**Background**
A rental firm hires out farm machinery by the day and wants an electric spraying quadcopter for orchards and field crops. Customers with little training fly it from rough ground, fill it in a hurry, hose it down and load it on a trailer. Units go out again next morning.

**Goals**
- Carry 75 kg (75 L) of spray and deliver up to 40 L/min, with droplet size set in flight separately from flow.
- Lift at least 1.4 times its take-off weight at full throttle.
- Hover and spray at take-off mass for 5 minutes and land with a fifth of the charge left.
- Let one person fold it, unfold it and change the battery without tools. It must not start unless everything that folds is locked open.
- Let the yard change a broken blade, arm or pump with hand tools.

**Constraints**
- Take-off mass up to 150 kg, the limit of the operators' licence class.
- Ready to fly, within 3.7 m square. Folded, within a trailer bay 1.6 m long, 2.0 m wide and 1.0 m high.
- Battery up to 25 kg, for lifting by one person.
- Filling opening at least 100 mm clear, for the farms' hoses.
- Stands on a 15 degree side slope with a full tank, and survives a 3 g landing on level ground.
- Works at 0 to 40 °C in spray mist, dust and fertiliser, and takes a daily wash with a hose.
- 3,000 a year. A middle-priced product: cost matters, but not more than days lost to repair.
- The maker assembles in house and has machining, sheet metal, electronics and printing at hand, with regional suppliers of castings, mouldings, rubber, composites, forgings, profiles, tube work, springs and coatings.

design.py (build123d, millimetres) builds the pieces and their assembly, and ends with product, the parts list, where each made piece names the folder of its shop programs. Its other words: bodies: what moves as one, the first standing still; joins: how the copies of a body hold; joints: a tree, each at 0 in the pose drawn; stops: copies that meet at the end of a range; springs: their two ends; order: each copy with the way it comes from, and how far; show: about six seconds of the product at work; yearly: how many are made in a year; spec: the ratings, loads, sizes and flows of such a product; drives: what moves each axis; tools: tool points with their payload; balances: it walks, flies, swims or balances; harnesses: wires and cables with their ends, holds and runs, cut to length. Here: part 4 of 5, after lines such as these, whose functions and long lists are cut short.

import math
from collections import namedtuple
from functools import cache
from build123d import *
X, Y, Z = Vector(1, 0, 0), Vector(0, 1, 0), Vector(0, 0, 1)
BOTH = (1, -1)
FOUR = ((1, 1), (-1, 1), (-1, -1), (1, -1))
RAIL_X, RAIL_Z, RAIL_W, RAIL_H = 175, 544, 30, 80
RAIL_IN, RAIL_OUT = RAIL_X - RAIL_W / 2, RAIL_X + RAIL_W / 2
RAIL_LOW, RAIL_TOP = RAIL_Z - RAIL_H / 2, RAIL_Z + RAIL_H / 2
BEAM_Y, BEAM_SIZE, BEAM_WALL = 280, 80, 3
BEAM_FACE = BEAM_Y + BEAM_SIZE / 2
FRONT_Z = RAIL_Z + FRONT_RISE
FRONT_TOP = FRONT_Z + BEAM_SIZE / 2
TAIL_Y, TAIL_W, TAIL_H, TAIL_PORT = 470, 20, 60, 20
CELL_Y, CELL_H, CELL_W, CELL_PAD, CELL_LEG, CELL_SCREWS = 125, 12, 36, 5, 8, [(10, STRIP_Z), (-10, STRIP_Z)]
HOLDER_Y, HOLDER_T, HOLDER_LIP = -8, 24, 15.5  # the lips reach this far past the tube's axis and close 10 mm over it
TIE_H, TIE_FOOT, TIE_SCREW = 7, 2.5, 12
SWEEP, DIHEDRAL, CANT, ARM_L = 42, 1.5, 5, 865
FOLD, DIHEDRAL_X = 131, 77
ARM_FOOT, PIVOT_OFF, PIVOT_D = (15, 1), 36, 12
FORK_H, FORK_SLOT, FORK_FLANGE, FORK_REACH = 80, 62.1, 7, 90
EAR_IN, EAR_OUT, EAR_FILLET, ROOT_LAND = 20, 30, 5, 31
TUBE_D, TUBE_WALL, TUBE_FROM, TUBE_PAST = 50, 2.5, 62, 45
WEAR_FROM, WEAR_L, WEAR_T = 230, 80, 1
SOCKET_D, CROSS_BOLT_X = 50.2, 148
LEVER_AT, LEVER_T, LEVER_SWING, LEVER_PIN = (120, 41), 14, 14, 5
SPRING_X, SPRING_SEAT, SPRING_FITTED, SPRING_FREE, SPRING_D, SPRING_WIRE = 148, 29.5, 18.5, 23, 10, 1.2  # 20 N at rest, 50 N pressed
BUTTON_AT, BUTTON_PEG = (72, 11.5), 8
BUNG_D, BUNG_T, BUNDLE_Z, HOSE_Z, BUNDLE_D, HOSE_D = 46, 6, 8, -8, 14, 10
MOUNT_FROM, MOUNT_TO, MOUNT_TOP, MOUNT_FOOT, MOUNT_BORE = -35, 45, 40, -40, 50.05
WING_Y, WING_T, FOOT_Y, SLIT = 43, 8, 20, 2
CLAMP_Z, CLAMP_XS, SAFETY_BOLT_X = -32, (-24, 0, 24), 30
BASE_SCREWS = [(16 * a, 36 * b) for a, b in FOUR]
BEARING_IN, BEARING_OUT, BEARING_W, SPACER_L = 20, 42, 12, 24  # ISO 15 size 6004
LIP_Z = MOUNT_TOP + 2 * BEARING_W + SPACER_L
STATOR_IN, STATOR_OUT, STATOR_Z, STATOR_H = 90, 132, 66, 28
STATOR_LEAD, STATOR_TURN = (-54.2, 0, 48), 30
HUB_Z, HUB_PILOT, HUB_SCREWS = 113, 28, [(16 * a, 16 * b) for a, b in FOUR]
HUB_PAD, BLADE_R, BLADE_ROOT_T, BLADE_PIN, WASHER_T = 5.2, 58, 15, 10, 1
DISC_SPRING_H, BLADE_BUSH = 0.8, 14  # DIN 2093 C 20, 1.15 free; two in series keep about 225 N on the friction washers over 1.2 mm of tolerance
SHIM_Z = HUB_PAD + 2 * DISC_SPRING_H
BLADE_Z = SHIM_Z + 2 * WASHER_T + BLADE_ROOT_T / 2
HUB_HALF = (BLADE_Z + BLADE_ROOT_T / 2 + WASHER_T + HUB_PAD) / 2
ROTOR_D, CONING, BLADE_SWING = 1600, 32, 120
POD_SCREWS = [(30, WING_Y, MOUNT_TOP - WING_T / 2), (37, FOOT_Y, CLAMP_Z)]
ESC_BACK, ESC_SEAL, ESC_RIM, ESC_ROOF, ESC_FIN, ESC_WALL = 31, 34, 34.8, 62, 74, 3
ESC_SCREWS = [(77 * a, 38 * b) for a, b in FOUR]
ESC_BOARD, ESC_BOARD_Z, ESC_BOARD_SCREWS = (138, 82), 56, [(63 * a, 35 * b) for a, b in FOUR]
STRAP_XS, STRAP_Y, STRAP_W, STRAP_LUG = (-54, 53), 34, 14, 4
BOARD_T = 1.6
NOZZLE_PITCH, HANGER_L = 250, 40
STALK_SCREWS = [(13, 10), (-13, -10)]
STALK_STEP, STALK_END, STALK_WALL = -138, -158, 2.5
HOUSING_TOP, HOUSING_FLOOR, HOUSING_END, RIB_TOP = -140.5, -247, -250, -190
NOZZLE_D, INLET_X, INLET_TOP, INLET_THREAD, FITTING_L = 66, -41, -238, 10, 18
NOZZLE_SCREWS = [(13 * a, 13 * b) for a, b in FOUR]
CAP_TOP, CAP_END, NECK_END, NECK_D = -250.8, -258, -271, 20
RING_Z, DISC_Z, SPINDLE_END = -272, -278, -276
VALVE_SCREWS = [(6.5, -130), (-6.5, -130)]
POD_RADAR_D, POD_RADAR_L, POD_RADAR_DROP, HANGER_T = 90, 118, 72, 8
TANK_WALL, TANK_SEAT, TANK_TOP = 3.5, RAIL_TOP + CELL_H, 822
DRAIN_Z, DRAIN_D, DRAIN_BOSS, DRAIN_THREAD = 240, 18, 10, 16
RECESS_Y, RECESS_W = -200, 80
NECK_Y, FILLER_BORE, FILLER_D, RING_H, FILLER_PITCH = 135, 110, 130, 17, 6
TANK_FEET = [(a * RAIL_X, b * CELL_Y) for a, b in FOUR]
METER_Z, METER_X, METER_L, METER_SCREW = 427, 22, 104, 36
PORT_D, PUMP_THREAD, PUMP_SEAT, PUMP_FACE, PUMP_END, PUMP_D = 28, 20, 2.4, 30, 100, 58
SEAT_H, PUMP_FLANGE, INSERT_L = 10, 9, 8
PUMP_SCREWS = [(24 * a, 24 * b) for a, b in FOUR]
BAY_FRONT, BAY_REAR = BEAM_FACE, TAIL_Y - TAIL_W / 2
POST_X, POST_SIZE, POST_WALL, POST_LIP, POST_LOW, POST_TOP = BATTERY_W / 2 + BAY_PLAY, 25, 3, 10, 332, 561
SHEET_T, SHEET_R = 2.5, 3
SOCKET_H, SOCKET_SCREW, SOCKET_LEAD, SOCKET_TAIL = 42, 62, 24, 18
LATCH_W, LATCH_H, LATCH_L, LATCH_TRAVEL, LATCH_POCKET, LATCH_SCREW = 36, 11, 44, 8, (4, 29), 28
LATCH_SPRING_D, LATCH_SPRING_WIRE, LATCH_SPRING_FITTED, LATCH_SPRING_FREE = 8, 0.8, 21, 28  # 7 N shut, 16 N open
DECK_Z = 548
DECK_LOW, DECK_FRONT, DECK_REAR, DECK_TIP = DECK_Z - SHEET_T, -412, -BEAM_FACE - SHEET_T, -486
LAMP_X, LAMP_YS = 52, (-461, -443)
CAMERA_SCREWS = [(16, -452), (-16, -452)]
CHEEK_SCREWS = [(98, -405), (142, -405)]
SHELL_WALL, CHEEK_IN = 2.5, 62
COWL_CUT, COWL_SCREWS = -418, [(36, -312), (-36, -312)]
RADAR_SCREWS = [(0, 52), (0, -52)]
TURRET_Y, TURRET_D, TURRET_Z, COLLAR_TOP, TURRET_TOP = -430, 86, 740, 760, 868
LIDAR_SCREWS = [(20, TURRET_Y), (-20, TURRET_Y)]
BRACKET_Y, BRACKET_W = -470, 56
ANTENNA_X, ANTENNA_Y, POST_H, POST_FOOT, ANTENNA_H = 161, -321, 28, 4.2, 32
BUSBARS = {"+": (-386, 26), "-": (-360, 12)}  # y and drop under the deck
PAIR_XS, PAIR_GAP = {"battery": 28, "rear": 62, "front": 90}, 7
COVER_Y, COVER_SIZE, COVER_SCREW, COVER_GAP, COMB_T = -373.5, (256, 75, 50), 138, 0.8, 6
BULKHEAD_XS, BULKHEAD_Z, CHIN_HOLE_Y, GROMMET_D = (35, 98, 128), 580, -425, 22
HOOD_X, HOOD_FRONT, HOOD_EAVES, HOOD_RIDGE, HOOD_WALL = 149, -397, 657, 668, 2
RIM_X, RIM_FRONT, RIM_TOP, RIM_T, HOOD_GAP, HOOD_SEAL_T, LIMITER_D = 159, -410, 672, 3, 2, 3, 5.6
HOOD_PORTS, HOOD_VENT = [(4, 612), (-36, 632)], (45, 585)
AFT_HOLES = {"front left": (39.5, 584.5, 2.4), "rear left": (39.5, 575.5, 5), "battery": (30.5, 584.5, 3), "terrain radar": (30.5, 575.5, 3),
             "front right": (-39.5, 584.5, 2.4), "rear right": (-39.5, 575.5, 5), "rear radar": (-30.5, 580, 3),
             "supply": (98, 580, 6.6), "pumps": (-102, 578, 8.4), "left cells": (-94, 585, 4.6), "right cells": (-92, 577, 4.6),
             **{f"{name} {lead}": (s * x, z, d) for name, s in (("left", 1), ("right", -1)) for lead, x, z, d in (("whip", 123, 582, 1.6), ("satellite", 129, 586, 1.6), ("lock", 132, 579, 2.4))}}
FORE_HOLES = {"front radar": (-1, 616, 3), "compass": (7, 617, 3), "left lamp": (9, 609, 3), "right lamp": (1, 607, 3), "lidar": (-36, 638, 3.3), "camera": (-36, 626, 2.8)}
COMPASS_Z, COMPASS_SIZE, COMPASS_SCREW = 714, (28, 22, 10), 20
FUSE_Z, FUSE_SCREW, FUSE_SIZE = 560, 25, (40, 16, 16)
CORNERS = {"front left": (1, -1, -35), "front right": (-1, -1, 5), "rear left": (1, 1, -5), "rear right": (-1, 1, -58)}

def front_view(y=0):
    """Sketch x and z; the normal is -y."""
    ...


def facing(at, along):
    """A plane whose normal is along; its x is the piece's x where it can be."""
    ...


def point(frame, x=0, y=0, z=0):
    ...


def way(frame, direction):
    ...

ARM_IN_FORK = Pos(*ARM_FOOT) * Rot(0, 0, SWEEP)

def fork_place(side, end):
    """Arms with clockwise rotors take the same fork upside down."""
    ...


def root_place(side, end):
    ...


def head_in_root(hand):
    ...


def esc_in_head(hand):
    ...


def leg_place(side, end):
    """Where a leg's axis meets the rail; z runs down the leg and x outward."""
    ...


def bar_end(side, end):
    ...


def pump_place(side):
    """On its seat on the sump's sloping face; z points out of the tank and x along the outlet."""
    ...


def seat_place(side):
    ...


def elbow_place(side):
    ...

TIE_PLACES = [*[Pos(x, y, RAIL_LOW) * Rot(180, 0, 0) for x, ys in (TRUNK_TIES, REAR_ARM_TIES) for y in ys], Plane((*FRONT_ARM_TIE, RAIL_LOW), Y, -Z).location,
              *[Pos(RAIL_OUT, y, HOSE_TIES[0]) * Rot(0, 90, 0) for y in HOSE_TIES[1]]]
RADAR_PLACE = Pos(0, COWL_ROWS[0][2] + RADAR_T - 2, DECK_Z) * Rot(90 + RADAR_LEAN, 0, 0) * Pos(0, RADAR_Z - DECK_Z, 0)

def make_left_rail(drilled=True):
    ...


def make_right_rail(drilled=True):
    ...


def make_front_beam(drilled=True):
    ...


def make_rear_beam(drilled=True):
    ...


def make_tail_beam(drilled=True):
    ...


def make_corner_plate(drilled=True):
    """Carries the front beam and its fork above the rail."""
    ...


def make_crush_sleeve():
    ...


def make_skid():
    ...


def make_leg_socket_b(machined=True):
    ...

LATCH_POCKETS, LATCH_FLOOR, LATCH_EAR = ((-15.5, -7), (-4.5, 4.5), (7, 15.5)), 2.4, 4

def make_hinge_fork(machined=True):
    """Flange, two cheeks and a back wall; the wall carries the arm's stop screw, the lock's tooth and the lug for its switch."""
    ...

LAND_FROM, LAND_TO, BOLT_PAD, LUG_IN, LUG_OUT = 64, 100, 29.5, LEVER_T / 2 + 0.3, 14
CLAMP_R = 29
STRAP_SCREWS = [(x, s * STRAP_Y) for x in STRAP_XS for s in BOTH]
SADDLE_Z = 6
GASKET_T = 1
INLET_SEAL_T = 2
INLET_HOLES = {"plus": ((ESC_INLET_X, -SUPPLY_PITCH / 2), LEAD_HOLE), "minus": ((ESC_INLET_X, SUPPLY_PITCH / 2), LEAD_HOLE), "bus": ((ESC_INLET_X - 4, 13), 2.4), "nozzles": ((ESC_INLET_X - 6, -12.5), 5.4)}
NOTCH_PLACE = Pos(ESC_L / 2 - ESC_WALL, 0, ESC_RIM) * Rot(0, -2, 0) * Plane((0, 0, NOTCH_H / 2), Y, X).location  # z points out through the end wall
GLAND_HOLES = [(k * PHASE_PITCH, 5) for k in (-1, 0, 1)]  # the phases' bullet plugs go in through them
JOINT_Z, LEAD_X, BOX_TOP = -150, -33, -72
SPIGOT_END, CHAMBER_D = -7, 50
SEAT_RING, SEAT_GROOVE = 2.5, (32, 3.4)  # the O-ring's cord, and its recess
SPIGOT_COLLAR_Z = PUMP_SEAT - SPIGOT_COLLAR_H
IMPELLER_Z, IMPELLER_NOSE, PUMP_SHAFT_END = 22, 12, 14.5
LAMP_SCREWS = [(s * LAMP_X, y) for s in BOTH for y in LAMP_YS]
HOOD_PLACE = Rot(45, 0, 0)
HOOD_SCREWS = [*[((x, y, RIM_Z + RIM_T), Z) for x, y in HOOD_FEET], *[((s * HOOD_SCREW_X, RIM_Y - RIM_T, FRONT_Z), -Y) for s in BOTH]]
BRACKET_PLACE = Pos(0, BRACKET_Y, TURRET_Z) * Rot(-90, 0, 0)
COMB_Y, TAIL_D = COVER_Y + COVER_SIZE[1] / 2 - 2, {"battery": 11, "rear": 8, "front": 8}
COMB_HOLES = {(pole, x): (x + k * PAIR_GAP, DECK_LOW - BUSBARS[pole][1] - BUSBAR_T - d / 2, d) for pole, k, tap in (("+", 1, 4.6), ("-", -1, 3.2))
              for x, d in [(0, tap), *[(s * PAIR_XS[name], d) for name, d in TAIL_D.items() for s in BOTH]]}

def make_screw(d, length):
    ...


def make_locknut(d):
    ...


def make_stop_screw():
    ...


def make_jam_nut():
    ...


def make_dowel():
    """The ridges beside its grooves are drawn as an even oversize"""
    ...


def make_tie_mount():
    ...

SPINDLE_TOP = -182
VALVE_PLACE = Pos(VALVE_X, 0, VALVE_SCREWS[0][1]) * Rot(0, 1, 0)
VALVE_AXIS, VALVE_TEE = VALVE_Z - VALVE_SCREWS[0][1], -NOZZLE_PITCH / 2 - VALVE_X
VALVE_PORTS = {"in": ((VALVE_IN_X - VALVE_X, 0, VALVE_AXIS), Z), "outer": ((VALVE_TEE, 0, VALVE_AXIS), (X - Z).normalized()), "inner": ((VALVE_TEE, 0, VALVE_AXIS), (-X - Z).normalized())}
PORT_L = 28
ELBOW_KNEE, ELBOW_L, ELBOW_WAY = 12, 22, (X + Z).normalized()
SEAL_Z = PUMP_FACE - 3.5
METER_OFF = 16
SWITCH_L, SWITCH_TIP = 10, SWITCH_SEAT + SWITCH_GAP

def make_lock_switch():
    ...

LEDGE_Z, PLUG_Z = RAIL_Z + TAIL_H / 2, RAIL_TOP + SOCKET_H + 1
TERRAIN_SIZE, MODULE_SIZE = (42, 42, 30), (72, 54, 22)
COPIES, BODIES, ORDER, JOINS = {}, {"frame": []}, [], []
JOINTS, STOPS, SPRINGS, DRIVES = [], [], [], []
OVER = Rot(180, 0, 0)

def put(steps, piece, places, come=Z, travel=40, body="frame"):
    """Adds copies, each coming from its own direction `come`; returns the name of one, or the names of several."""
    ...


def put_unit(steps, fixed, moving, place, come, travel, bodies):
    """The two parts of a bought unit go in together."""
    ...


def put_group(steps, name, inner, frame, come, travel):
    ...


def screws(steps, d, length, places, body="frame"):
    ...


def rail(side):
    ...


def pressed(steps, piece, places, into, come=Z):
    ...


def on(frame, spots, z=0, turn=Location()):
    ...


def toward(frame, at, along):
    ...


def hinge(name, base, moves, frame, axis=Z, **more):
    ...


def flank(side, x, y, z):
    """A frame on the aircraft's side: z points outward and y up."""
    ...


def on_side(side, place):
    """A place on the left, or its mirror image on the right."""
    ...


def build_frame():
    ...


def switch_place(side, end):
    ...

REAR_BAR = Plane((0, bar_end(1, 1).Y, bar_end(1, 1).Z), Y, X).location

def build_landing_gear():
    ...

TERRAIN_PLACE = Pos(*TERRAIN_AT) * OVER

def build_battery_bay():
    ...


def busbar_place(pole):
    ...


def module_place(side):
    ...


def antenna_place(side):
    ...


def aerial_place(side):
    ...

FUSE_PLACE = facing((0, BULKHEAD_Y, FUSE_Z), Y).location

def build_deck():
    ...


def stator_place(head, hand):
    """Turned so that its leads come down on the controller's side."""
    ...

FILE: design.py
def build_motor(corner, head):
    arm, rotor, steps, bell = f"{corner} arm", f"{corner} rotor", [], []
    base = put(steps, "Motor base", head, body=arm)
    upper = put_unit(steps, "Bearing outer ring", "Bearing inner ring", head * Pos(0, 0, LIP_Z - BEARING_W), -Z, 60, (arm, rotor))
    put(steps, "Outer spacer", head * Pos(0, 0, MOUNT_TOP + BEARING_W), -Z, 50, arm)
    put(steps, "Inner spacer", head * Pos(0, 0, MOUNT_TOP + BEARING_W), -Z, 50, rotor)
    lower = put_unit(steps, "Bearing outer ring", "Bearing inner ring", head * Pos(0, 0, MOUNT_TOP), -Z, 30, (arm, rotor))
    stator = put(steps, "Stator", stator_place(head, math.prod(CORNERS[corner][:2])), Z, 50, arm)
    can = put(bell, "Motor bell", head * Rot(0, 0, CORNERS[corner][2]), body=rotor)
    magnets = put(bell, "Magnet ring", head, -Z, 45, rotor)
    shaft = put(bell, "Motor shaft", head, Z, 100, rotor)
    put_group(steps, f"{corner} bell", bell, head, Z, 80)
    JOINS.append([put(steps, "Shaft nut", head * Pos(0, 0, MOUNT_TOP) * OVER, Z, 20, rotor), shaft, "glue"])  # threadlocker
    JOINS.extend([[upper[0], base, "press"], [lower[0], base, "press"], [stator, base, "glue"], [magnets, can, "glue"], [shaft, can, "press"]])
    DRIVES.append({"joint": rotor, "by": [stator, magnets], "rated": 29, "peak": 45, "speed": 1850 * 6})
    return steps


def build_controller(arm, esc):
    steps, board_place = [], esc * Pos(0, 0, ESC_BOARD_Z) * OVER
    case = put(steps, "Controller case", esc, body=arm)
    JOINS.append([put(steps, "Thermal pad", esc * Pos(30, 0, ESC_BOARD_Z), -Z, 30, arm), case, "glue"])
    put(steps, "Controller board", board_place, Z, 30, arm)
    screws(steps, 3, 8, on(board_place, ESC_BOARD_SCREWS, BOARD_T), arm)
    JOINS.append([put(steps, "Lamp lens", esc * Rot(0, 0, 180) * NOTCH_PLACE, -Y, 30, arm), case, "glue"])
    JOINS.append([put(steps, "Lead gland", esc * NOTCH_PLACE, -Y, 30, arm), case, "glue"])
    put(steps, "Controller gasket", esc * Pos(0, 0, (ESC_SEAL + ESC_RIM - GASKET_T) / 2), -Z, 10, arm)
    lid = []
    JOINS.append([put(lid, "Controller back", esc, body=arm), put(lid, f"{arm.split()[0].capitalize()} inlet seal", esc * Pos(0, 0, ESC_SEAL), body=arm), "glue"])
    put_group(steps, f"{arm} controller lid", lid, esc, -Z, 20)
    screws(steps, 4, 12, on(esc, ESC_SCREWS, ESC_BACK, OVER), arm)
    return steps


def nozzle_places(side):
    """The outer nozzle leans with its motor; the inner one hangs plumb and faces it."""
    head = root_place(side, 1) * head_in_root(side)
    return {"outer": head, "inner": head * Rot(-side * CANT, 0, 0) * Pos(-NOZZLE_PITCH, 0, 0) * Rot(0, 0, 180)}


def build_nozzle(steps, arm, name, place):
    unit = []
    put(steps, "Nozzle stalk", place, -Z, 30, arm)
    screws(steps, 5, 10, on(place, STALK_SCREWS, MOUNT_FOOT - STALK_WALL, OVER), arm)
    if "outer" in name:
        valve = place * VALVE_PLACE
        put(steps, "Valve", valve, -X, 20, arm)
        screws(steps, 3, 10, [toward(valve, (-3, y, 0), -X) for y, _ in VALVE_SCREWS], arm)
        put(steps, "Locknut M3", [toward(valve, (STALK_WALL + 0.01, y, 0), X) for y, _ in VALVE_SCREWS], body=arm)
        steps[-1] = {"put": steps[-1]["put"], "path": [way(valve, X) * 12, way(place, -Z) * 45]}
    put(unit, "Nozzle housing", place, body=arm)
    put(unit, "Nozzle fitting", place * Pos(INLET_X, 0, INLET_TOP), Z, 15, arm)
    motor = put_unit(unit, "Disc motor", "Disc spindle", place, Z, 140, (arm, name))
    put(unit, "Nozzle gasket", place * Pos(0, 0, (HOUSING_END + CAP_TOP - GASKET_T) / 2), -Z, 35, arm)
    cap = put(unit, "Feed cap", place, -Z, 35, arm)
    screws(unit, 3, 16, on(place, NOZZLE_SCREWS, CAP_END, OVER), arm)
    JOINS.append([put(unit, "Mist ring", place, -Z, 25, arm), cap, "weld"])  # ultrasonically
    put(unit, "Mist disc", place, -Z, 20, name)
    screws(unit, 2.5, 8, place * Pos(0, 0, DISC_Z - 2) * OVER, name)
    put(unit, "Cross pin", toward(place, (0, 0, JOINT_Z), Y), Z, 70, arm)
    put_group(steps, name.replace("disc", "nozzle"), unit, place, -Z, 30)
    screws(steps, 3, 8, [toward(place, (0, s * (NOZZLE_D / 2 - 0.07), JOINT_Z), Y * s) for s in BOTH], arm)
    hinge(name, arm, name, place * Pos(0, 0, HOUSING_FLOOR), -Z)
    DRIVES.append({"joint": name, "by": list(motor), "rated": 0.1, "peak": 0.3, "speed": 18000 * 6})


def stowed(corner):
    """Joint values that lay a rotor's blades back along its arm; the front pairs splay to clear the tank, the rear ones the front motors."""
    side, end, angle = CORNERS[corner]
    hand = side * end
    return {f"{corner} rotor": hand * (90 - angle) - (40 if end > 0 else 3), f"{corner} blade 1": 88, f"{corner} blade 2": -88}


def build_arm(number, corner):
    side, end, _ = CORNERS[corner]
    hand, arm, lock, steps = side * end, f"{corner} arm", f"{corner} lock", []
    turning = "CCW" if hand > 0 else "CW"
    fold, root = fork_place(side, end) * ARM_IN_FORK, root_place(side, end)
    head = root * head_in_root(hand)
    esc, pivot, lever = head * esc_in_head(hand), fold * Pos(0, -PIVOT_OFF), fold * Pos(*LEVER_AT)
    other = corner.replace("front", "rear") if end < 0 else corner.replace("rear", "front")
    first = stowed(other) | ({f"{other} lock": LEVER_SWING, f"{other} fold": FOLD} if end > 0 else {})
    hinge(f"{corner} fold", "frame", arm, pivot, -Z, range=[0, FOLD], after={**stowed(corner), **first, lock: LEVER_SWING}, holds_by=[f"Lock lever-{number}", f"Hinge fork-{number}"])
    hinge(lock, arm, lock, lever, -Z, range=[0, LEVER_SWING])
    hinge(f"{corner} rotor", arm, f"{corner} rotor", head * Pos(0, 0, STATOR_Z), Z * hand)

    socket = put(steps, f"Arm root {turning}", root, body=arm)
    JOINS.extend([bush, socket, "press"] for bush in put(steps, "Pivot bush", [pivot * turn * Pos(0, 0, EAR_OUT) for turn in (Location(), OVER)], Z, 12, arm))
    JOINS.append([put(steps, "Root bung", bung_place(side, end), Z, 130, arm), socket, "press"])
    boom = put(steps, f"Arm tube {turning}", root, X, 110, arm)
    JOINS.append([put(steps, "Wear sleeve", toward(root, (WEAR_FROM, 0, 0), X), Z, 700, arm), boom, "glue"])
    screws(steps, 6, 70, root * Rot(90 - 90 * hand, 0, 0) * Pos(CROSS_BOLT_X, 0, BOLT_PAD), arm)
    put(steps, "Locknut M6", root * Rot(90 + 90 * hand, 0, 0) * Pos(CROSS_BOLT_X, 0, BOLT_PAD), Z, 15, arm)
    if end > 0:
        hanger = nozzle_places(side)["inner"]
        JOINS.append([put(steps, "Nozzle hanger", hanger, -X, 330, arm), boom, "clamp"])
        screws(steps, 5, 35, toward(hanger, (0, FOOT_Y, CLAMP_Z), Y), arm)
    JOINS.extend([[boom, socket, "glue"], [put(steps, "Motor mount", head, X, 90, arm), boom, "clamp"]])
    screws(steps, 5, 35, [toward(head, (x, FOOT_Y, CLAMP_Z), Y) for x in CLAMP_XS], arm)
    screws(steps, 4, 65, toward(head, (SAFETY_BOLT_X, CLAMP_R, 0), Y), arm)
    put(steps, "Locknut M4", toward(head, (SAFETY_BOLT_X, -CLAMP_R, 0), -Y), Z, 15, arm)
    put_group(steps, f"{corner} motor", build_motor(corner, head), head, Z, 30)
    screws(steps, 6, 20, on(head, BASE_SCREWS, MOUNT_TOP - WING_T, OVER), arm)
    put_group(steps, f"{corner} controller", build_controller(arm, esc), esc, Z, 30)
    JOINS.extend([strap, boom, "clamp"] for strap in put(steps, "Tube strap", [esc * Pos(x, 0, 0) for x in STRAP_XS], -Z, 35, arm))
    screws(steps, 4, 16, on(esc, STRAP_SCREWS, SADDLE_Z - 1 - STRAP_LUG, OVER), arm)
    if end > 0:
        for where, place in nozzle_places(side).items():
            build_nozzle(steps, arm, f"{corner.split()[1]} {where} disc", place)
    put_group(ORDER, arm, steps, fold, X, 130)
    upright = Pos(pivot.position)
    put(ORDER, f"Shoulder bolt {PIVOT_D}x{FORK_H}", upright * Pos(0, 0, FORK_H / 2), Z, 100)
    put(ORDER, "Locknut M10", upright * OVER * Pos(0, 0, FORK_H / 2), Z, 20)
    spring = put(ORDER, "Lock spring", toward(fold, (SPRING_X, SPRING_SEAT, 0), Y), Z, 20, arm)
    hook = put(ORDER, "Lock lever", lever, Y, 30, lock)
    button = put(ORDER, "Lock button", toward(lever, (*BUTTON_AT, 0), Y), Z, 10, lock)
    JOINS.extend([[button, hook, "press"], [button, hook, "glue"]])
    JOINS.append([put(ORDER, "Lever pin", lever * Pos(0, 0, -14), Z, 35, arm), socket, "press"])
    SPRINGS.append({"copy": spring, "from": [arm, point(fold, SPRING_X, SPRING_SEAT)], "to": [lock, point(fold, SPRING_X, SPRING_SEAT + SPRING_FITTED)]})
    STOPS.extend([{"joint": f"{corner} fold", "at": 0, "between": [socket, f"Stop screw-{number}"]}, {"joint": f"{corner} fold", "at": FOLD, "between": [boom, f"Arm holder-{1 if side > 0 else 2}"]},
                  {"joint": lock, "at": 0, "between": [hook, socket]}, {"joint": lock, "at": LEVER_SWING, "between": [hook, boom]}])


def bung_place(side, end):
    return root_place(side, end) * Plane((TUBE_FROM - BUNG_T, 0, 0), Y * side * end, X).location


def build_rotor(corner):
    side, end, angle = CORNERS[corner]
    head, rotor, steps = root_place(side, end) * head_in_root(side * end), f"{corner} rotor", []
    for s, cover in ((1, "Left pod cover"), (-1, "Right pod cover")):
        put(ORDER, cover, head, Y * s, 90, f"{corner} arm")
        screws(ORDER, 4, 10, [toward(head, (x, s * (y + 2), z), Y * s) for x, y, z in POD_SCREWS], f"{corner} arm")
    hub = head * Pos(0, 0, HUB_Z) * Rot(0, 0, angle)
    pivots = [hub * Rot(0, 0, turn) * Pos(BLADE_R, 0, 0) for turn in (0, 180)]
    put(steps, "Hub plate", hub, body=rotor)
    put(steps, f"Shoulder bolt {BLADE_PIN}x30", [pivot * OVER for pivot in pivots], Z, 50, rotor)
    put(steps, "Disc spring", [pivot * Pos(0, 0, HUB_PAD + DISC_SPRING_H) * OVER for pivot in pivots], -Z, body=rotor)
    put(steps, "Disc spring", [pivot * Pos(0, 0, HUB_PAD + DISC_SPRING_H) for pivot in pivots], body=rotor)
    put(steps, "Blade shim", [pivot * Pos(0, 0, SHIM_Z) for pivot in pivots], body=rotor)
    washers = put(steps, "Blade washer", [pivot * Pos(0, 0, SHIM_Z + WASHER_T) for pivot in pivots], body=rotor)
    for k, pivot in enumerate(pivots):
        name, middle, bushed = f"{corner} blade {k + 1}", pivot * Pos(0, 0, BLADE_Z), []
        spar, blade = (put(bushed, f"{piece} {'CCW' if side * end > 0 else 'CW'}", middle, body=name) for piece in ("Blade spar", "Blade"))
        JOINS.append([blade, spar, "overmould"])
        JOINS.append([put(bushed, "Blade bush", middle * Pos(0, 0, -BLADE_BUSH / 2), body=name), blade, "press"])
        put_group(steps, name, bushed, middle, Z, 40)
        hinge(name, rotor, name, pivot * Pos(0, 0, BLADE_Z), range=[-BLADE_SWING, BLADE_SWING], holds_by=[washers[k], blade])
    put(steps, "Blade washer", [pivot * Pos(0, 0, BLADE_Z + BLADE_ROOT_T / 2) for pivot in pivots], body=rotor)
    put(steps, "Hub plate", hub * Pos(0, 0, 2 * HUB_HALF) * OVER, -Z, 40, rotor)
    put(steps, "Locknut M8", [pivot * Pos(0, 0, 2 * HUB_HALF) for pivot in pivots], Z, 20, rotor)
    put_group(ORDER, f"{corner} propeller", steps, hub, Z, 30)
    screws(ORDER, 6, 45, on(hub, HUB_SCREWS, 2 * HUB_HALF), rotor)


METER_PLACE = Plane((0, RECESS_Y - 1, METER_Z), X, -Y).location


def build_tank():
    vessel, cells, feet = [], [flank(a, RAIL_OUT, b * CELL_Y, RAIL_Z) for a, b in FOUR], on(Pos(), TANK_FEET, TANK_SEAT, OVER)
    nuts = on(METER_PLACE, [(0, s * METER_SCREW) for s in BOTH], -1)
    tank = put(vessel, "Tank", Pos())
    JOINS.append([put(vessel, "Filler ring", Pos(0, NECK_Y, TANK_TOP)), tank, "weld"])  # spin-welded
    drain = toward(Pos(), (0, RECESS_Y, DRAIN_Z), -Y)
    JOINS.append([put(vessel, "Drain boss", drain), tank, "weld"])  # spin-welded
    for side in BOTH:
        steps, place = [], seat_place(side)
        seat = put(steps, "Pump seat", place)
        pressed(steps, "Seat insert", on(place, PUMP_SCREWS, SEAT_H), seat)  # pressed in hot
        put_group(vessel, "left pump seat" if side > 0 else "right pump seat", steps, place, Z, 20)
        JOINS.append([seat, tank, "weld"])  # on a hot plate
    JOINS.extend([nut, tank, "crimp"] for nut in put(vessel, "Rivet nut", nuts + feet, Z, 20))
    put(vessel, "Load cell", cells, -Y, 10)
    screws(vessel, 4, 12, [foot * Pos(0, 0, CELL_PAD) for foot in feet])
    put_group(ORDER, "tank", vessel, Pos(), Z, 560)
    for cell in cells:
        screws(ORDER, 5, 16, on(cell, CELL_SCREWS, CELL_LEG))
    put(ORDER, "Flow meter", METER_PLACE)
    screws(ORDER, 4, 10, [nut * Pos(0, 0, 4) for nut in nuts])
    for side in BOTH:
        pump, name, casing, steps = pump_place(side), "left pump" if side > 0 else "right pump", [], []
        put(casing, "Pump casing", pump)
        put(casing, "Seat O-ring", pump * Pos(0, 0, SPIGOT_COLLAR_Z - SEAT_GROOVE[1] / 2), -Z, 15)
        put(casing, "Strainer", pump * Pos(0, 0, SPIGOT_END), -Z, 15)
        put(casing, "Pump elbow", elbow_place(side), Z, 15)
        put_group(ORDER, f"{name} casing", casing, pump, Z, 70)
        motor = put_unit(steps, "Pump motor", "Pump rotor", pump, Z, 40, ("frame", name))
        put(steps, "Pump O-ring", pump * Pos(0, 0, SEAL_Z), -Z, 20)
        put(steps, "Impeller", pump, -Z, 20, name)
        screws(steps, 3, 8, pump * Pos(0, 0, IMPELLER_NOSE) * OVER, name)
        put_group(ORDER, name, steps, pump, Z, 30)
        screws(ORDER, 4, 45, on(pump, PUMP_SCREWS, PUMP_FACE + PUMP_FLANGE))
        hinge(name, "frame", name, pump * Pos(0, 0, PUMP_FACE), -Z)
        DRIVES.append({"joint": name, "by": list(motor), "rated": 0.21, "peak": 0.42, "speed": 11000 * 6})
    put(ORDER, "Drain plug", drain * Pos(0, 0, DRAIN_BOSS), Z, 15)
    put(ORDER, "Tank lid", Pos(0, NECK_Y, TANK_TOP + RING_H))


COMPASS_PLACE = facing((0, BRACKET_Y + SHEET_T, COMPASS_Z), Y).location


def build_nose():
    steps, heads, face = [], [toward(Pos(), *screw) for screw in HOOD_SCREWS], front_view(HOOD_FRONT).location
    hood = put(steps, "Avionics hood", HOOD_PLACE)
    pressed(steps, "Hood limiter", [head * Pos(0, 0, -RIM_T - HOOD_GAP) for head in heads], hood, -Z)
    for piece, place, come in (("Hood seal", HOOD_PLACE, -Z), ("Hood inlet seal", face, Z), ("Hood vent", face * Pos(*HOOD_VENT), Z)):
        JOINS.append([put(steps, piece, place, come, 15), hood, "glue"])
    put_group(ORDER, "hood", steps, Pos(), -Y, 90)
    screws(ORDER, 4, 10, heads[:-2])
    screws(ORDER, 4, 16, heads[-2:])
    for side, cheek in ((1, "Left cheek"), (-1, "Right cheek")):
        shell, spots = [], [(side * x, y) for x, y in CHEEK_SCREWS]
        pressed(shell, "Threaded insert", on(Pos(), spots, DECK_Z, OVER), put(shell, cheek, Pos()))  # pressed in hot
        put_group(ORDER, f"{cheek.lower()} with inserts", shell, Pos(), -Y, 110)
        screws(ORDER, 3, 6, on(Pos(), spots, DECK_LOW, OVER))
    cowl, turret = [], []
    put(cowl, "Nose cowl", Pos())
    put(cowl, "Front radar", RADAR_PLACE)
    screws(cowl, 4, 10, on(RADAR_PLACE, RADAR_SCREWS, -SHELL_WALL - 0.1, OVER))
    put_group(ORDER, "cowl", cowl, Pos(), Z, 200)
    put(ORDER, "Floodlight", [Pos(side * LAMP_X, 0, DECK_LOW) for side in BOTH], -Z)
    screws(ORDER, 4, 12, on(Pos(), LAMP_SCREWS, DECK_Z + SHELL_WALL))
    pressed(turret, "Clinch nut M4", on(Pos(), CAMERA_SCREWS, DECK_Z + SHEET_T), put(turret, "Nose bracket", BRACKET_PLACE))
    put(turret, "Lidar", Pos(0, TURRET_Y, TURRET_Z))
    screws(turret, 4, 10, on(Pos(), LIDAR_SCREWS, TURRET_Z - SHEET_T, OVER))
    put(turret, "Compass", COMPASS_PLACE, Z, 15)
    ears = [(s * COMPASS_SCREW, 0) for s in BOTH]
    screws(turret, 3, 10, on(COMPASS_PLACE, ears, 3))
    put(turret, "Locknut M3", on(COMPASS_PLACE, ears, -SHEET_T, OVER))
    put_group(ORDER, "turret", turret, Pos(), Z, 160)
    put(ORDER, "Camera", Pos(0, 0, DECK_LOW), -Z)
    screws(ORDER, 4, 12, on(Pos(), CAMERA_SCREWS, DECK_LOW - 3, OVER))
    put(ORDER, "Cowl top", Pos(), Z, 200)
    screws(ORDER, 4, 8, on(Pos(), COWL_SCREWS, FRONT_TOP + 2))
    put(ORDER, "Busbar cover", Pos(0, COVER_Y, DECK_LOW - COVER_GAP))
    ORDER[-1] = {"put": ORDER[-1]["put"], "path": [Z * -85, Y * -200]}
    put(ORDER, "Screw M4x8", on(Pos(), [(s * COVER_SCREW, COVER_Y) for s in BOTH], DECK_LOW - COVER_GAP - SHELL_WALL, OVER), Z, 60)


def build_battery():
    latch, (front, _) = Pos(0, BAY_REAR, LEDGE_Z), LATCH_POCKET
    seats = [point(latch, 0, y, LATCH_FLOOR + LATCH_SPRING_D / 2 + 0.3) for y in (front, front + LATCH_SPRING_FITTED)]
    bolt = put(ORDER, "Battery latch", latch, body="battery latch")
    spring = put(ORDER, "Latch spring", toward(Pos(), seats[1], -Y), Y, 20)
    housing = put(ORDER, "Latch housing", latch)
    screws(ORDER, 5, 12, on(latch, [(s * LATCH_SCREW, TAIL_W / 2) for s in BOTH], LATCH_EAR))
    JOINTS.append({"name": "battery latch", "type": "slide", "on": "frame", "moves": "battery latch", "at": seats[0], "axis": Y, "range": [0, LATCH_TRAVEL]})
    SPRINGS.append({"copy": spring, "from": ["frame", seats[1]], "to": ["battery latch", seats[0]]})
    STOPS.extend({"joint": "battery latch", "at": at, "between": [bolt, housing]} for at in (0, LATCH_TRAVEL))
    put(ORDER, "Battery", Pos(), Z, 480, "battery")
    ORDER[-1]["aside"] = {bolt: [0, LATCH_TRAVEL, 0]}
    JOINTS.append({"name": "battery", "type": "slide", "on": "frame", "moves": "battery", "at": [0, (BAY_FRONT + BAY_REAR) / 2, RAIL_Z], "axis": Z, "range": [0, 320], "comes_out": True, "holds_by": "hand",
                   "after": {"battery latch": LATCH_TRAVEL}})  # lifted by hand; seated, its latch holds it
    STOPS.append({"joint": "battery", "at": 0, "between": ["Battery-1", "Battery tray-1"]})


build_frame()
build_landing_gear()
build_battery_bay()
build_deck()
for arm_number, arm_corner in enumerate(CORNERS, 1):
    build_arm(arm_number, arm_corner)
build_tank()
build_nose()
for arm_corner in CORNERS:
    build_rotor(arm_corner)
build_battery()


# ======== Wiring
# Every hose ends in a push-in port for its outside size.
# Sockets of the boards in the nose, from J1 on: place, and nets from pin 1 on.
NODE = ["+12V", "BUS_H", "BUS_L", "GND"]
BRANCH = {name: [f"+12V_{name.split()[0].upper()}", *NODE[1:]] for name in ("front radar", "rear radar", "terrain radar", "compass", "spray")}  # each behind its own fuse
RAILS = ["+12V_A", "+12V_B", "+12V_SENSORS", "+12V_RADAR", "LAMPS", "GND", "GND", "VSENSE"]
FLIGHT_SOCKETS = {
    "power": (41.5, -4, RAILS),
    **{corner: (side * (31 + 7 * end), -25, [f"ARM{k}_H", f"ARM{k}_L", "GND", "+12V_LOCKS", f"LOCK{k}", "GND"]) for k, (corner, (side, end, _)) in enumerate(CORNERS.items(), 1)},
    **{name: (x, y, BRANCH[name]) for name, x, y in (("front radar", -4, -11), ("rear radar", -30, -11), ("terrain radar", 31, -11), ("compass", 7, -11), ("spray", -47, -11))},
    "computer": (-17, -11, NODE[1:]), "battery": (19, -11, ["PACK_OFF", *NODE[1:]]), "link": (10, -25, ["+12V_LINK", "LINK_TX", "LINK_RX", "GND", "PACK_OFF"]),
}
MOTOR_NETS = ["MOTOR_H", "MOTOR_L", "GND"]
POWER_SOCKETS = {"busbars": (29, 0, ["GND", "+67V"]), "pumps": (29, -18, ["GND", "+67V_PUMPS"]), "rails": (-28, -22, RAILS),
                 **{f"{name} lamp": (x, -24, ["+67V_LAMPS", "LAMP_RETURN"]) for name, x in (("left", 0), ("right", -9.5))}, "computer": (9.5, -24, ["+67V_COMPUTER", "GND"])}
SPRAY_SOCKETS = {
    "power": (-37, -12, POWER_SOCKETS["pumps"][2]), "bus": (24, -24, NODE),
    "left pump": (-14, -18, ["+67V_PUMP1", "PWM1", "GND", "TACH1"]), "right pump": (-14, -4, ["+67V_PUMP2", "PWM2", "GND", "TACH2"]), "meter": (2, -20, ["+12V", "FLOW1", "FLOW2", "GND"]),
    **{name: (x, -9, [net for k in cells for net in ("+3V3", f"CELL{k}_P", f"CELL{k}_N", "GND")]) for name, x, cells in (("left cells", 27, (1, 4)), ("right cells", 9, (2, 3)))},
}
NOZZLE_NETS = ["+67V_OUTER", "GND", "OUTER_PWM", "+67V_INNER", "GND", "INNER_PWM", "+67V_VALVE", "VALVE"]
BULLET = {"by": "bullet", "amps": 150, "mm2": 16}  # 8 mm bullet plugs, whose sockets are soldered to the controller board
HARNESSES = []


def harness(name, after, ends, runs, holds=(), wires=(), cables=()):
    HARNESSES.append({"name": name, "after": after, "ends": ends, "holds": dict(holds), "runs": runs, "wires": list(wires), "cables": list(cables)})


def socket(piece, name, **more):
    sockets = {"Flight": FLIGHT_SOCKETS, "Power": POWER_SOCKETS, "Spray": SPRAY_SOCKETS}[piece]
    return {"board": f"{piece} board-1", "ref": f"J{list(sockets).index(name) + 1}", "keyed": f"labelled {name}", **more}


def lead(copy, at, out, by="lead", frame=Location(), **more):
    return {"on": copy, "by": by, "at": point(frame, *at), "out": way(frame, out), **more}


def lug(pole, x, size=6, **more):
    at = (x + (PAIR_GAP if pole == "+" else -PAIR_GAP), *tuple(busbar_place(pole).position)[1:])
    return lead("Busbar-2" if pole == "+" else "Busbar-1", at, Y, f"ring M{size}", row=-Z, **more)


def tie(copy, at, along=Y, **more):
    return {"tie": copy, "at": at, "along": along, **more}


def mounted(side, index, across, shift=(0, 0, 0), **more):
    """A bundle of that diameter, tied to one of a rail's tie mounts and shifted across it."""
    place = on_side(side, TIE_PLACES[index])
    return tie(f"Tie mount-{index + 1 + len(TIE_PLACES) * (side < 0)}", point(place, 0, 0, TIE_H + across / 2) + shift, way(place, Y), **more)


def tape(copy, at, along=Y, **more):
    return {"by": "tape", "on": copy, "at": at, "along": along, **more}


def covered(cover, *via):
    return {"via": via, "cover": cover}


def comb(pole, x):
    across, z, _ = COMB_HOLES[pole, x]
    return {"by": "Busbar seal-1", "at": (across, COMB_Y, z), "along": Y}


def combs(x, **more):
    return {"plus comb": comb("+", x) | more, "minus comb": comb("-", x) | more}


def to_comb(pole):
    """A wire runs straight from its lug's barrel to the seal."""
    return COMB_Y - BUSBARS[pole][0] - 11


def tails(length):
    return [covered(cover, name, to_comb(pole), f"{name} comb", length, "lugs") for cover, name, pole in (("red sleeve", "plus", "+"), ("sleeve", "minus", "-"))]


def colour(net):
    return "red" if net[0] == "+" else "black" if net in ("GND", "LAMP_RETURN") else "blue" if net[-2:] in ("_L", "_N", "RX") else "white"


def cable(size, d, start, end, nets, amps=0.1, first=(1, 1)):
    """A screened cable whose cores lie on consecutive pins; amps is what its supply cores carry."""
    cores = [[net, str(first[0] + k), str(first[1] + k), colour(net), amps if colour(net) in ("red", "black") else 0.02] for k, net in enumerate(nets)]
    return {"kind": f"{len(nets)}x{size} screened twisted-pair robot cable", "d": d, "from": start, "to": end, "cores": cores}


def between(first, second):
    """Nets that two boards call by different names."""
    return [a if a == b else f"{a}>{b}" for a, b in zip(first, second)]


def singles(size, start, end, nets, amps, first=1):
    return [[net, f"{start}.{first + k}", f"{end}.{k + 1}", f"{size} silicone {colour(net)}", amps] for k, net in enumerate(nets)]


def ready_made(name, after, kind, d, a, b, via, holds=(), **more):
    harness(name, after, {"a": a, "b": b}, [["a", *via, "b"]], holds, cables=[{"kind": kind, "d": d, "from": "a", "to": "b", **more}])


def bulkhead(name, **more):
    x, z, _ = AFT_HOLES[name]
    return {"by": "Bulkhead seal-1", "at": (x, DECK_REAR - INLET_SEAL_T / 2, z), "along": Y, **more}


def hood_inlet(name):
    x, z, _ = FORE_HOLES[name]
    return {"by": "Hood inlet seal-1", "at": (x, HOOD_FRONT - INLET_SEAL_T / 2, z), "along": Y}


def sealed(k, esc, lead_name):
    return {"by": f"Front inlet seal-{k}" if k < 3 else f"Rear inlet seal-{k - 2}", "at": point(esc, *INLET_HOLES[lead_name][0], ESC_SEAL + INLET_SEAL_T / 2), "along": way(esc, Z)}

def wire_arm(k, corner):
    s, end, _ = CORNERS[corner]
    hand, fork, bung, nets = s * end, fork_place(s, end), bung_place(s, end), FLIGHT_SOCKETS[corner][2]
    head = root_place(s, end) * head_in_root(hand)
    esc, pcb, hung = head * esc_in_head(hand), f"Controller board-{k}", f"Lever pin-{k}"
    x = s * PAIR_XS[corner.split()[0]]
    ends = {"plus": lug("+", x, after=hung), "minus": lug("-", x, after=hung), "flight": socket("Flight", corner, after=hung), "lock": lead(f"Lock switch-{k}", (0, 0, SWITCH_L), Z, frame=switch_place(s, end), after=hung),
            **{f"{pole} bullet": {"board": pcb, "ref": ref, "out": way(esc, -Z), **BULLET} for pole, ref in (("plus", "J1"), ("minus", "J2"))}, "bus": {"board": pcb, "ref": "J3", "fitted_in_place": True}}
    holds = {"lugs": {"at": (x, -298, 514), "along": Y}, **combs(x, after=hung), "wall": bulkhead(corner, after=hung), "tube": {"at": point(esc, -70, 0, -6), "along": way(esc, X)},
             "bus seal": sealed(k, esc, "bus"),
             "bung": {"by": f"Root bung-{k}", "at": point(bung, 0, BUNDLE_Z, BUNG_T / 2), "along": way(bung, Z)}}
    knee = [point(fork, 21, -45, hand * BUNDLE_Z), point(fork, 20, -5, hand * BUNDLE_Z), point(fork, 38, 22, hand * BUNDLE_Z)]
    runs = [*tails(43), covered("braid", "bung", 571, point(bung, 0, BUNDLE_Z + 5, CROSS_BOLT_X - TUBE_FROM + BUNG_T), "tube"), ["tube", 90, point(esc, -25, 13, 2), "bus seal", 28, "bus"],
            *[["tube", 88, point(esc, -22, INLET_HOLES[pole][0][1], 0), f"{pole} bullet"] for pole in ("plus", "minus")]]
    if end < 0:
        holds |= {"rail": mounted(s, 6, 16, after=hung), "lock wall": bulkhead(f"{corner.split()[1]} lock", after=hung), "beam": tape("Front beam-1", (s * 150, -283, FRONT_Z - BEAM_SIZE / 2 - 2), X, after=hung)}
        runs += [covered("braid", "lugs", 106, (s * 110, -268, 500), "rail", 355, (s * 217, -245, 505), (s * 224, -195, 570), (s * 222, -200, 630), *knee, "bung"),
                 ["flight", 90, (s * 26, -372, 592), "wall", 200, (s * 70, -275, 560), (s * 120, -262, 508), "rail"],
                 ["flight", 180, (s * 45, -384, 600), (s * 120, -362, 598), "lock wall", 55, "beam", 148, (s * 182, -312, 590), (s * 185, -338, 600), (s * 196, -332, 628), "lock"]]
    else:
        holds |= {hold: mounted(s, index, 16, X * (4.5 * s), after=hung) for index, hold in enumerate(("rail", "middle", "aft"), 3)} | {"top": tape(f"Hinge fork-{k}", (s * 192, 290, RAIL_TOP + 2), after=hung)}
        runs += [covered("braid", "lugs", 213, (s * 78, -268, 490), (s * 130, -258, 472), (s * 176, -232, 481), "rail", 142, "middle", 142, "aft", 315, (s * 204, 160, 500), (s * 220, 190, 548), *knee, "bung"),
                 ["flight", 90, (s * 38, -370, 590), "wall", 255, (s * 70, -265, 550), (s * 135, -243, 510), (s * 178, -220, 494), "rail"],
                 ["aft", 240, (s * 194, 150, 520), (s * 194, 220, 580), "top", 95, (s * 196, 325, 582), (s * 201, 332, 560), "lock"]]
    harness(f"{corner} arm", pcb, ends, runs, holds, [["+67V", "plus.1", "plus bullet.1", "16 mm2 silicone red", 84], ["GND", "minus.1", "minus bullet.1", "16 mm2 silicone black", 84]],
            [cable(0.14, 2.6, "flight", "bus", between(nets, MOTOR_NETS), 0.02), cable(0.14, 2.6, "flight", "lock", nets[3:], 0.02, (4, 1))])
    gland, stator = esc * NOTCH_PLACE, stator_place(head, hand)
    harness(f"{corner} phases", f"@{corner} controller",
            {"stator": lead(f"Stator-{k}", STATOR_LEAD, -Z, frame=stator, row=way(stator, Y), pitch=3), **{net: {"board": pcb, "ref": f"J{ref}", "out": way(esc, X), **BULLET} for ref, net in enumerate("UVW", 5)}},
            [[net, 7, f"{net} gland", 75 + 11 * hand * n, "stator"] for n, net in enumerate("UVW", -1)],
            {f"{net} gland": {"by": f"Lead gland-{k}", "at": point(gland, *at, 2), "along": way(gland, Z)} for net, at in zip("UVW", GLAND_HOLES)},
            [[net, f"{net}.1", f"stator.{pin}", "16 mm2 silicone black", 89] for pin, net in enumerate("UVW", 1)])


def wire_nozzles(n, name, s):
    places, k = nozzle_places(s), n + 2
    head, bung, fork = places["outer"], bung_place(s, 1), fork_place(s, 1)
    esc, valve = head * esc_in_head(s), head * VALVE_PLACE
    ports = {port: lead(f"Valve-{n}", Vector(at) + along * PORT_L, along, "fitting", valve) for port, (at, along) in VALVE_PORTS.items()}
    ends = {"board": {"board": f"Controller board-{k}", "ref": "J4", "fitted_in_place": True}, "valve": lead(f"Valve-{n}", (-63, 0, VALVE_AXIS + 25), -X, frame=valve)}
    runs = [covered("sleeve", "board", 29, "seal", 188, point(esc, 20, -12, 8), point(head, -95, s * 8, -8), point(head, -84, 0, -22), point(head, -100, 0, -36), "tube"),
            covered("sleeve", "tube", 110, point(head, -155, 0, -55), point(head, -130, 0, -82), "valve")]
    for j, (where, place) in enumerate(places.items(), 2 * n - 1):
        ends[where] = lead(f"Disc motor-{j}", (-14, 0, SPINDLE_TOP), Z, "JST XH 3", place, row=way(place, Y), fitted_in_place=True, keyed=f"labelled {where}")
        runs.append(covered("red sleeve", "tube", 255 if where == "outer" else 230, point(place, -78, 13, -58), point(place, -45, 11, -52), point(place, LEAD_X + 1, 0, -62), point(place, LEAD_X + 1, 0, -90), point(place, -18, 0, -140), where))
        ready_made(f"{name} {where} hose", f"@{name} inner nozzle", "yellow PU hose 8x6", 8, ports[where], lead(f"Nozzle fitting-{j}", (INLET_X, 0, INLET_TOP + FITTING_L), Z, "fitting", place), [120 if where == "outer" else 125])
    harness(f"{name} nozzles", f"Controller board-{k}", ends, runs, {"seal": sealed(k, esc, "nozzles"), "tube": tape("Arm tube CCW-2" if s > 0 else "Arm tube CW-2", point(head, -135, 0, -28.3), way(head, X), after=f"Valve-{n}")},
            singles("AWG22", "board", "outer", NOZZLE_NETS[:3], 3) + singles("AWG22", "board", "inner", NOZZLE_NETS[3:6], 3, 4) + singles("AWG24", "board", "valve", NOZZLE_NETS[6:], 0.1, 7))
    inlet, outlet = (lead("Flow meter-1", (s * METER_X, e * METER_L / 2, METER_OFF), Y * e, "fitting", METER_PLACE) for e in (-1, 1))
    ready_made(f"{name} pump hose", f"@{name} pump", "white PU hose 12x9", 12, lead(f"Pump elbow-{n}", Z * ELBOW_KNEE + ELBOW_WAY * ELBOW_L, ELBOW_WAY, "fitting", elbow_place(s)), inlet, [77])
    ready_made(f"{name} arm hose", "Flow meter-1", "black PU hose 10x8", HOSE_D, outlet, ports["in"],
               [365, (s * 55, -226, 515), (s * 105, -231, 470), (s * 165, -208, 460), (s * 203, -165, 485), "front", 190, (s * 203, HOLDER_Y, 500), "aft", 308, (s * 225, 150, 505), point(fork, 22, -50, s * HOSE_Z), point(fork, 19, -5, s * HOSE_Z), point(fork, 38, 22, s * HOSE_Z), "bung",
                855, point(head, -260, 0, -15), point(head, -180, -s * 14, 0), point(head, -110, 0, 10), point(head, -64, 0, -22)],
               {"front": mounted(s, 7, HOSE_D, Z * -5), "aft": mounted(s, 8, HOSE_D, Z * -5), "bung": {"by": f"Root bung-{k}", "at": point(bung, 0, HOSE_Z, BUNG_T / 2), "along": way(bung, Z)}})


def wire_trunk(name, s):
    x, cables = s * PAIR_XS["battery"], []
    ends = {"plus": lug("+", x), "minus": lug("-", x), "pack": lead("Battery socket-1", (s * SOCKET_LEAD, BEAM_Y, RAIL_LOW - SOCKET_TAIL), -Z, pitch=3)}
    holds = {"lugs": {"at": (x, -295, 514), "along": Y}, **combs(x), **{hold: mounted(s, index, 21) for index, hold in enumerate(("front", "middle", "aft"))}}
    runs = [*tails(45), covered("braid", "lugs", 230, (s * 55, -252, 512), (s * 115, -242, 498), (s * 157, -215, 488), "front", 147, "middle", 152, "aft", 315, (s * 162, 225, 465), (s * 90, 275, 425), (s * 35, 280, 442), "pack")]
    if s > 0:
        ends |= {"radar": lead("Terrain radar-1", (TERRAIN_SIZE[0] / 2, 0, 18), X, frame=TERRAIN_PLACE), "flight": socket("Flight", "terrain radar"), "management": socket("Flight", "battery")}
        holds |= {"post": tape("Battery post-3", (POST_X + POST_SIZE + 2, BAY_REAR - 2, 430), Z), "rail": tape(rail(1), (RAIL_IN - 2, 350, 520)), "radar wall": bulkhead("terrain radar"), "pack wall": bulkhead("battery")}
        runs += [["flight", 63, (31, -358, 584), "radar wall", 260, (55, -255, 555), (125, -232, 525), (156, -205, 500), "front"],
                 ["management", 70, (21, -358, 586), "pack wall", 275, (50, -250, 565), (125, -230, 535), (156, -205, 504), "front"],
                 ["aft", 240, (156, 240, 492), (152, 315, 498), "rail", 175, (135, 435, 495), "post", 115, (145, 485, 368), "radar"]]
        cables = [cable(0.14, 3.2, "flight", "radar", BRANCH["terrain radar"], 0.17), cable(0.14, 3.2, "management", "pack", FLIGHT_SOCKETS["battery"][2], first=(1, 3))]
    harness(f"{name} trunk", "Spray board-1", ends, runs, holds, [["+67V", "pack.1", "plus.1", "35 mm2 silicone red", 160], ["GND", "pack.2", "minus.1", "35 mm2 silicone black", 160]], cables)


def wire_rear_radar():
    leg, bar = leg_place(-1, 1), bar_end(-1, 1)
    holds = {"wall": bulkhead("rear radar"), "beam": tape("Front beam-1", (-95, -250, 592), X), **{hold: tape(rail(-1), (-166, y, RAIL_TOP + 2)) for hold, y in (("front", -190), ("middle", 0), ("aft", 180))},
             **{hold: tie("Skid-2", point(leg, -16, 0, z), way(leg, Z)) for hold, z in (("thigh", 100), ("knee", 235))}}
    ready_made("rear radar", "Spray board-1", "4x0.14 screened twisted-pair robot cable", 3.2, socket("Flight", "rear radar"), lead("Rear radar-1", (0, 4 - POD_RADAR_DROP, -POD_RADAR_L / 2), -Z, frame=REAR_BAR),
               [65, (-30, -358, 585), "wall", 125, (-45, -262, 582), "beam", 115, (-150, -236, 589), "front", 192, "middle", 182, "aft", 278, (-156, 208, 587), (-155, 233, 565), (-156, 235, 500), "thigh", 138, "knee",
                235, (-170, bar.Y - 25, 200), (-110, bar.Y - 5, 145)], holds, cores=cable(0.14, 3.2, "a", "b", BRANCH["rear radar"], 0.85)["cores"])


def wire_tank():
    ends = {"meter plug": socket("Spray", "meter"), "meter": lead("Flow meter-1", (0, 23, 28), Y, frame=METER_PLACE)}
    holds = {"plugs": bulkhead("pumps"), "beam": tape("Front beam-1", (-60, -275, 588), X), "drop": {"at": (0, -252, 505), "along": Z}}
    runs = [["meter plug", 75, (-100, -364, 586), "plugs"], covered("braid", "plugs", 80, (-98, -295, 580), "beam", 130, (-10, -258, 565), "drop"), ["drop", 63, "meter"]]
    cables = [cable(0.14, 3.2, "meter plug", "meter", SPRAY_SOCKETS["meter"][2])]
    for n, (name, s) in enumerate((("left", 1), ("right", -1)), 1):
        pump, cells = f"{name} pump", SPRAY_SOCKETS[f"{name} cells"][2]
        inline = {"by": "M12 4", "at": (s * 56, -234, 420), "keyed": f"labelled {pump}"}
        ends |= {f"{name} plug": socket("Spray", pump), pump: inline | {"out": Z, "mates": f"{pump} lead.plug"}}
        runs += [covered("sleeve", f"{name} plug", 85 if s > 0 else 60, (-113, -356 - 7 * s, 594 + 4 * s), "plugs"), covered("sleeve", "drop", 85, pump)]
        harness(f"{pump} lead", "@right pump", {"plug": inline | {"out": -Z, "mates": f"pumps and meter.{pump}"}, "motor": lead(f"Pump motor-{n}", (PUMP_D / 2, 0, 52), X, frame=pump_place(s))},
                [covered("sleeve", "plug", 39, "tank", 115, "motor")], {"tank": tape("Tank-1", (s * 62, -226, 345), Z)}, singles("AWG20", "plug", "motor", SPRAY_SOCKETS[pump][2], 3.6))
        plugs = {where: lead(f"Load cell-{k}", (s * (RAIL_OUT + CELL_LEG / 2), y - CELL_W / 2, RAIL_TOP + 5), -Y, "M5 4", after="@tank", keyed=f"labelled {where}") for where, k, y in (("rear", n, CELL_Y), ("front", 5 - n, -CELL_Y))}
        harness(f"{name} load cells", "Spray board-1", {"plug": socket("Spray", f"{name} cells"), **plugs},
                [["plug", 70, (-87 + 6 * s, -354, 588), "wall", 115 if s > 0 else 65, "beam", 215 if s > 0 else 82, (s * 160, -268, 589), "fork", 72, "front"],
                 ["fork", 236, (s * 184, -CELL_Y, 587), "rail", 88, "rear"]],
                {"wall": bulkhead(f"{name} cells"), "beam": tape("Front beam-1", (0, -295, 591), X) if s > 0 else tape("Front beam-1", (-125, -275, 591), (-0.7, 0.7, 0)), "fork": tape(rail(s), (s * 181, -234, RAIL_TOP + 3)), "rail": tape(rail(s), (s * 180, 0, RAIL_TOP + 2))},
                cables=[cable(0.08, 2.4, "plug", "rear", cells[:4], 0.01), cable(0.08, 2.4, "plug", "front", cells[4:], 0.01, (5, 1))])
    harness("pumps and meter", "@right pump", ends, runs, holds, [wire for name in ("left", "right") for wire in singles("AWG20", f"{name} plug", f"{name} pump", SPRAY_SOCKETS[f"{name} pump"][2], 3.6)], cables)


def wire_nose():
    early = {"after": "Perception computer-1"}  # the nose's cables are threaded through the hood and plugged in before it shuts

    def jumper(name, a, b, size, nets, amps, via, holds=(), after="Perception computer-1", cover="twisted"):
        harness(name, after, {"a": a, "b": b}, [covered(cover, "a", *via, "b")], holds, singles(size, "a", "b", nets, amps))

    def port(side, x, y, by):
        return lead("Link unit-1" if side > 0 else "Perception computer-1", (x, y, MODULE_SIZE[2]), Z, by, module_place(side), row=X, keyed="labelled")

    harness("board tap", "Spray board-1", {"plus": lug("+", 0, 4), "fuse": lead("Fuse holder-1", (PAIR_GAP, FUSE_SIZE[1] / 2, 9), Y, frame=FUSE_PLACE)},
            [covered("red sleeve", "plus", to_comb("+"), "comb", 56, "fuse")], {"comb": comb("+", 0)}, [["+67V", "plus.1", "fuse.1", "AWG12 silicone red", 9]])
    harness("board supply", "Spray board-1", {"plus": lead("Fuse holder-1", (13, 0, FUSE_SIZE[2]), Z, frame=FUSE_PLACE), "minus": lug("-", 0, 4), "board": socket("Power", "busbars")},
            [covered("red sleeve", "plus", 49, "lugs"), covered("sleeve", "minus", to_comb("-"), "comb", 90, "lugs"), covered("braid", "lugs", 90, (88, -288, 565), "wall", 75, (112, -348, 600), "board")],
            {"lugs": {"at": (50, -285, 550), "along": X}, "comb": comb("-", 0), "wall": bulkhead("supply")},
            [["+67V", "plus.1", "board.2", "AWG16 silicone red", 9], ["GND", "minus.1", "board.1", "AWG16 silicone black", 9]])
    jumper("pump supply", socket("Power", "pumps"), socket("Spray", "power"), "AWG16", POWER_SOCKETS["pumps"][2], 7.2,
           [170, (112, -370, 608), (60, -348, 598), "wall", 180, (-60, -348, 600), (-116, -372, 614)], {"wall": tape("Deck-1", (0, DECK_REAR - 3.5, 601), X)})
    jumper("rails", socket("Power", "rails"), socket("Flight", "power"), "AWG22", RAILS, 1.4, [70, (62, -372, 598)])
    jumper("spray bus", socket("Flight", "spray"), socket("Spray", "bus"), "AWG26", between(BRANCH["spray"], NODE), 0.2, [60, (-62, -378, 582)])
    jumper("link", socket("Flight", "link"), port(1, -24, -14, "JST GH 5"), "AWG26", FLIGHT_SOCKETS["link"][2], 0.7, [90, (20, -380, 608)])
    jumper("computer bus", socket("Flight", "computer"), port(-1, 0, -16, "JST GH 3"), "AWG26", NODE[1:], 0.05, [85, (-35, -374, 604)])
    jumper("computer supply", socket("Power", "computer"), port(-1, -20, -16, "JST XH 2"), "AWG24", POWER_SOCKETS["computer"][2], 0.38,
           [160, (100, -368, 600), (50, -342, 606), "wall", 150, (-60, -352, 596), (-74, -380, 604)], {"wall": tape("Deck-1", (0, DECK_REAR - 2, 607), X)})
    ready_made("video", "Perception computer-1", "4x0.14 screened twisted-pair Ethernet cable", 3.2, port(-1, 28, -12, "JST GH 4"), port(1, -26, 2, "JST GH 4"), [90, (0, -376, 629)],
               cores=cable(0.14, 3.2, "a", "b", ["VIDEO_TX_P", "VIDEO_TX_N", "VIDEO_RX_P", "VIDEO_RX_N"])["cores"])
    for n, (name, s) in enumerate((("left", 1), ("right", -1)), 1):
        across = [] if s > 0 else [(0, -386, 648), (-80, -384, 646)]
        jumper(f"{name} floodlight", socket("Power", f"{name} lamp", **early), lead(f"Floodlight-{n}", (s * LAMP_X, -436, 515), Y), "AWG24", POWER_SOCKETS[f"{name} lamp"][2], 0.18,
               [120 + 5 * s, (70 + 5 * s, -384, 596 + 3 * s), (20, -382, 603 + 3 * s), "hood", 155, (s * 4, CHIN_HOLE_Y + 2, 562), (s * 4, CHIN_HOLE_Y + 2, 535), (s * 35, -418, 516)], {"hood": hood_inlet(f"{name} lamp")}, f"Floodlight-{n}", "sleeve")
        ready_made(f"{name} satellite antenna", f"@{name} antenna", "RG178 coax", 1.8, lead(f"Satellite antenna-{n}", (0, 0, POST_H), -Z, frame=antenna_place(s)), port(1, 8 + 18 * s, 16, "SMA"),
                   [70, (s * 165, -328, 675), "beam", 130, (s * 167, -326, 600), (s * 165, -308, 589), (s * 146, -296, 588), "wall", 120 if s > 0 else 255, (s * 122, -360, 610), *reversed(across)],
                   {"beam": tape("Front beam-1", (s * 167, -BEAM_FACE - 1.5, 640), Z), "wall": bulkhead(f"{name} satellite")})
        ready_made(f"{name} whip aerial", f"Whip aerial-{n}", "RG178 coax", 1.8, lead(f"Whip aerial-{n}", (0, -24, 9), Z, frame=aerial_place(s)), port(1, 12 + 14 * s, -2, "SMA"),
                   [127, "rail", 255, (s * 193, -215, 575), (s * 175, -262, 590), (s * 128, -290, 585), "wall", 105 if s > 0 else 265, (s * 114, -362, 606), *reversed(across)],
                   {"rail": tape(rail(s), (s * (RAIL_OUT + 1.5), -130, 530)), "wall": bulkhead(f"{name} whip")})
    for name, end, via, amps in (("front radar", lead("Front radar-1", (0, 0, 0), -Z, "JST GH 4", RADAR_PLACE, row=X), [65, "hood", 95], 0.45),
                                 ("compass", lead("Compass-1", (0, COMPASS_SIZE[1] / 2, 5), Y, frame=COMPASS_PLACE), [70, "hood", 125], 0.03)):
        ready_made(name, "@turret" if name == "compass" else "@cowl", "4x0.14 screened twisted-pair robot cable", 3.2, socket("Flight", name, **early), end, via, {"hood": hood_inlet(name)}, cores=cable(0.14, 3.2, "a", "b", BRANCH[name], amps)["cores"])
    ready_made("lidar", "@turret", "USB cable", 3.5, lead("Lidar-1", (0, TURRET_Y + 20, TURRET_Z), -Z), port(-1, 16, 4, "USB-C") | early, [135, (-25, -430, 662), "hood", 34], {"hood": hood_inlet("lidar")}, amps=0.6)
    ready_made("camera", "Camera-1", "USB cable", 3, lead("Camera-1", (0, -458, 515), Y), port(-1, 16, -8, "USB-C") | early, [165, (0, CHIN_HOLE_Y - 4, 535), (0, CHIN_HOLE_Y - 4, 562), (-28, -426, 612), "hood", 34],
               {"hood": hood_inlet("camera")}, amps=0.3)


# Rails: +67V, 320 A in hover and 600 A for seconds, from the pack's fuse, precharge and solid-state switch over both trunks to the busbars.
#        The pack's own button closes that switch. The link unit's stop output, PACK_OFF, opens it past the flight processor, and it stays open.
#        From the power board, whose tap on the busbars is fused 12.5 A: +67V_PUMPS (fused 10 A), +67V_COMPUTER (with lidar and camera) and +67V_LAMPS (1 A each);
#        +12V_A and +12V_B, either of which alone gives the flight processor and the link unit their 0.85 A;
#        +12V_SENSORS, 0.93 A (front and terrain radars, compass, locks, spray board), and +12V_RADAR, 0.85 A (rear radar).
# Each rotor: busbars and its own serial pair, arm harness, controller board, phases; a controller stops by itself when its pair falls silent.
# Disc motors (fused 4 A each) and valve (0.25 A): the rear controller boards, nozzle harness. Pumps (5 A each), flow meter and load cells: the spray board.
# Lock switches, radars, compass, pack management, link unit and computer: the flight board, each supply on its own fuse.
# Lidar and camera: the computer. Antennas: the link unit.
for arm_number, arm_corner in enumerate(CORNERS, 1):
    wire_arm(arm_number, arm_corner)
for side_number, (side_name, side_sign) in enumerate((("left", 1), ("right", -1)), 1):
    wire_trunk(side_name, side_sign)
    wire_nozzles(side_number, side_name, side_sign)
wire_rear_radar()
wire_tank()
wire_nose()

def copies(piece, part):
    return [place * part for place in COPIES[piece]]


if __name__ == "__main__":
    assembly = Compound(children=[
        *copies("Rear beam", make_rear_beam()),  # Rear beam
        *copies("Left rail", make_left_rail(True)),  # Left rail
        *copies("Tail beam", make_tail_beam()),  # Tail beam
        *copies("Right rail", make_right_rail()),  # Right rail
        *copies("Crush sleeve", make_crush_sleeve()),  # Crush sleeve
        *copies("Screw M8x50", make_screw(8, 50)),  # Screw M8x50
        *copies("Corner plate", make_corner_plate()),  # Corner plate
        *copies("Dowel", make_dowel()),  # Dowel
        *copies("Locknut M8", make_locknut(8)),  # Locknut M8
        *copies("Tie mount", make_tie_mount()),  # Tie mount
        *copies("Screw M4x8", make_screw(4, 8)),  # Screw M4x8
        *copies("Front beam", make_front_beam()),  # Front beam
        *copies("Hinge fork", make_hinge_fork()),  # Hinge fork
        *copies("Screw M8x30", make_screw(8, 30)),  # Screw M8x30
        *copies("Lock switch", make_lock_switch()),  # Lock switch
        *copies("Stop screw", make_stop_screw()),  # Stop screw
        *copies("Jam nut", make_jam_nut()),  # Jam nut
        *copies("Screw M8x55", make_screw(8, 55)),  # Screw M8x55
        *copies("Skid", make_skid()),  # Skid
        *copies("Leg socket B", make_leg_socket_b()),  # Leg socket B
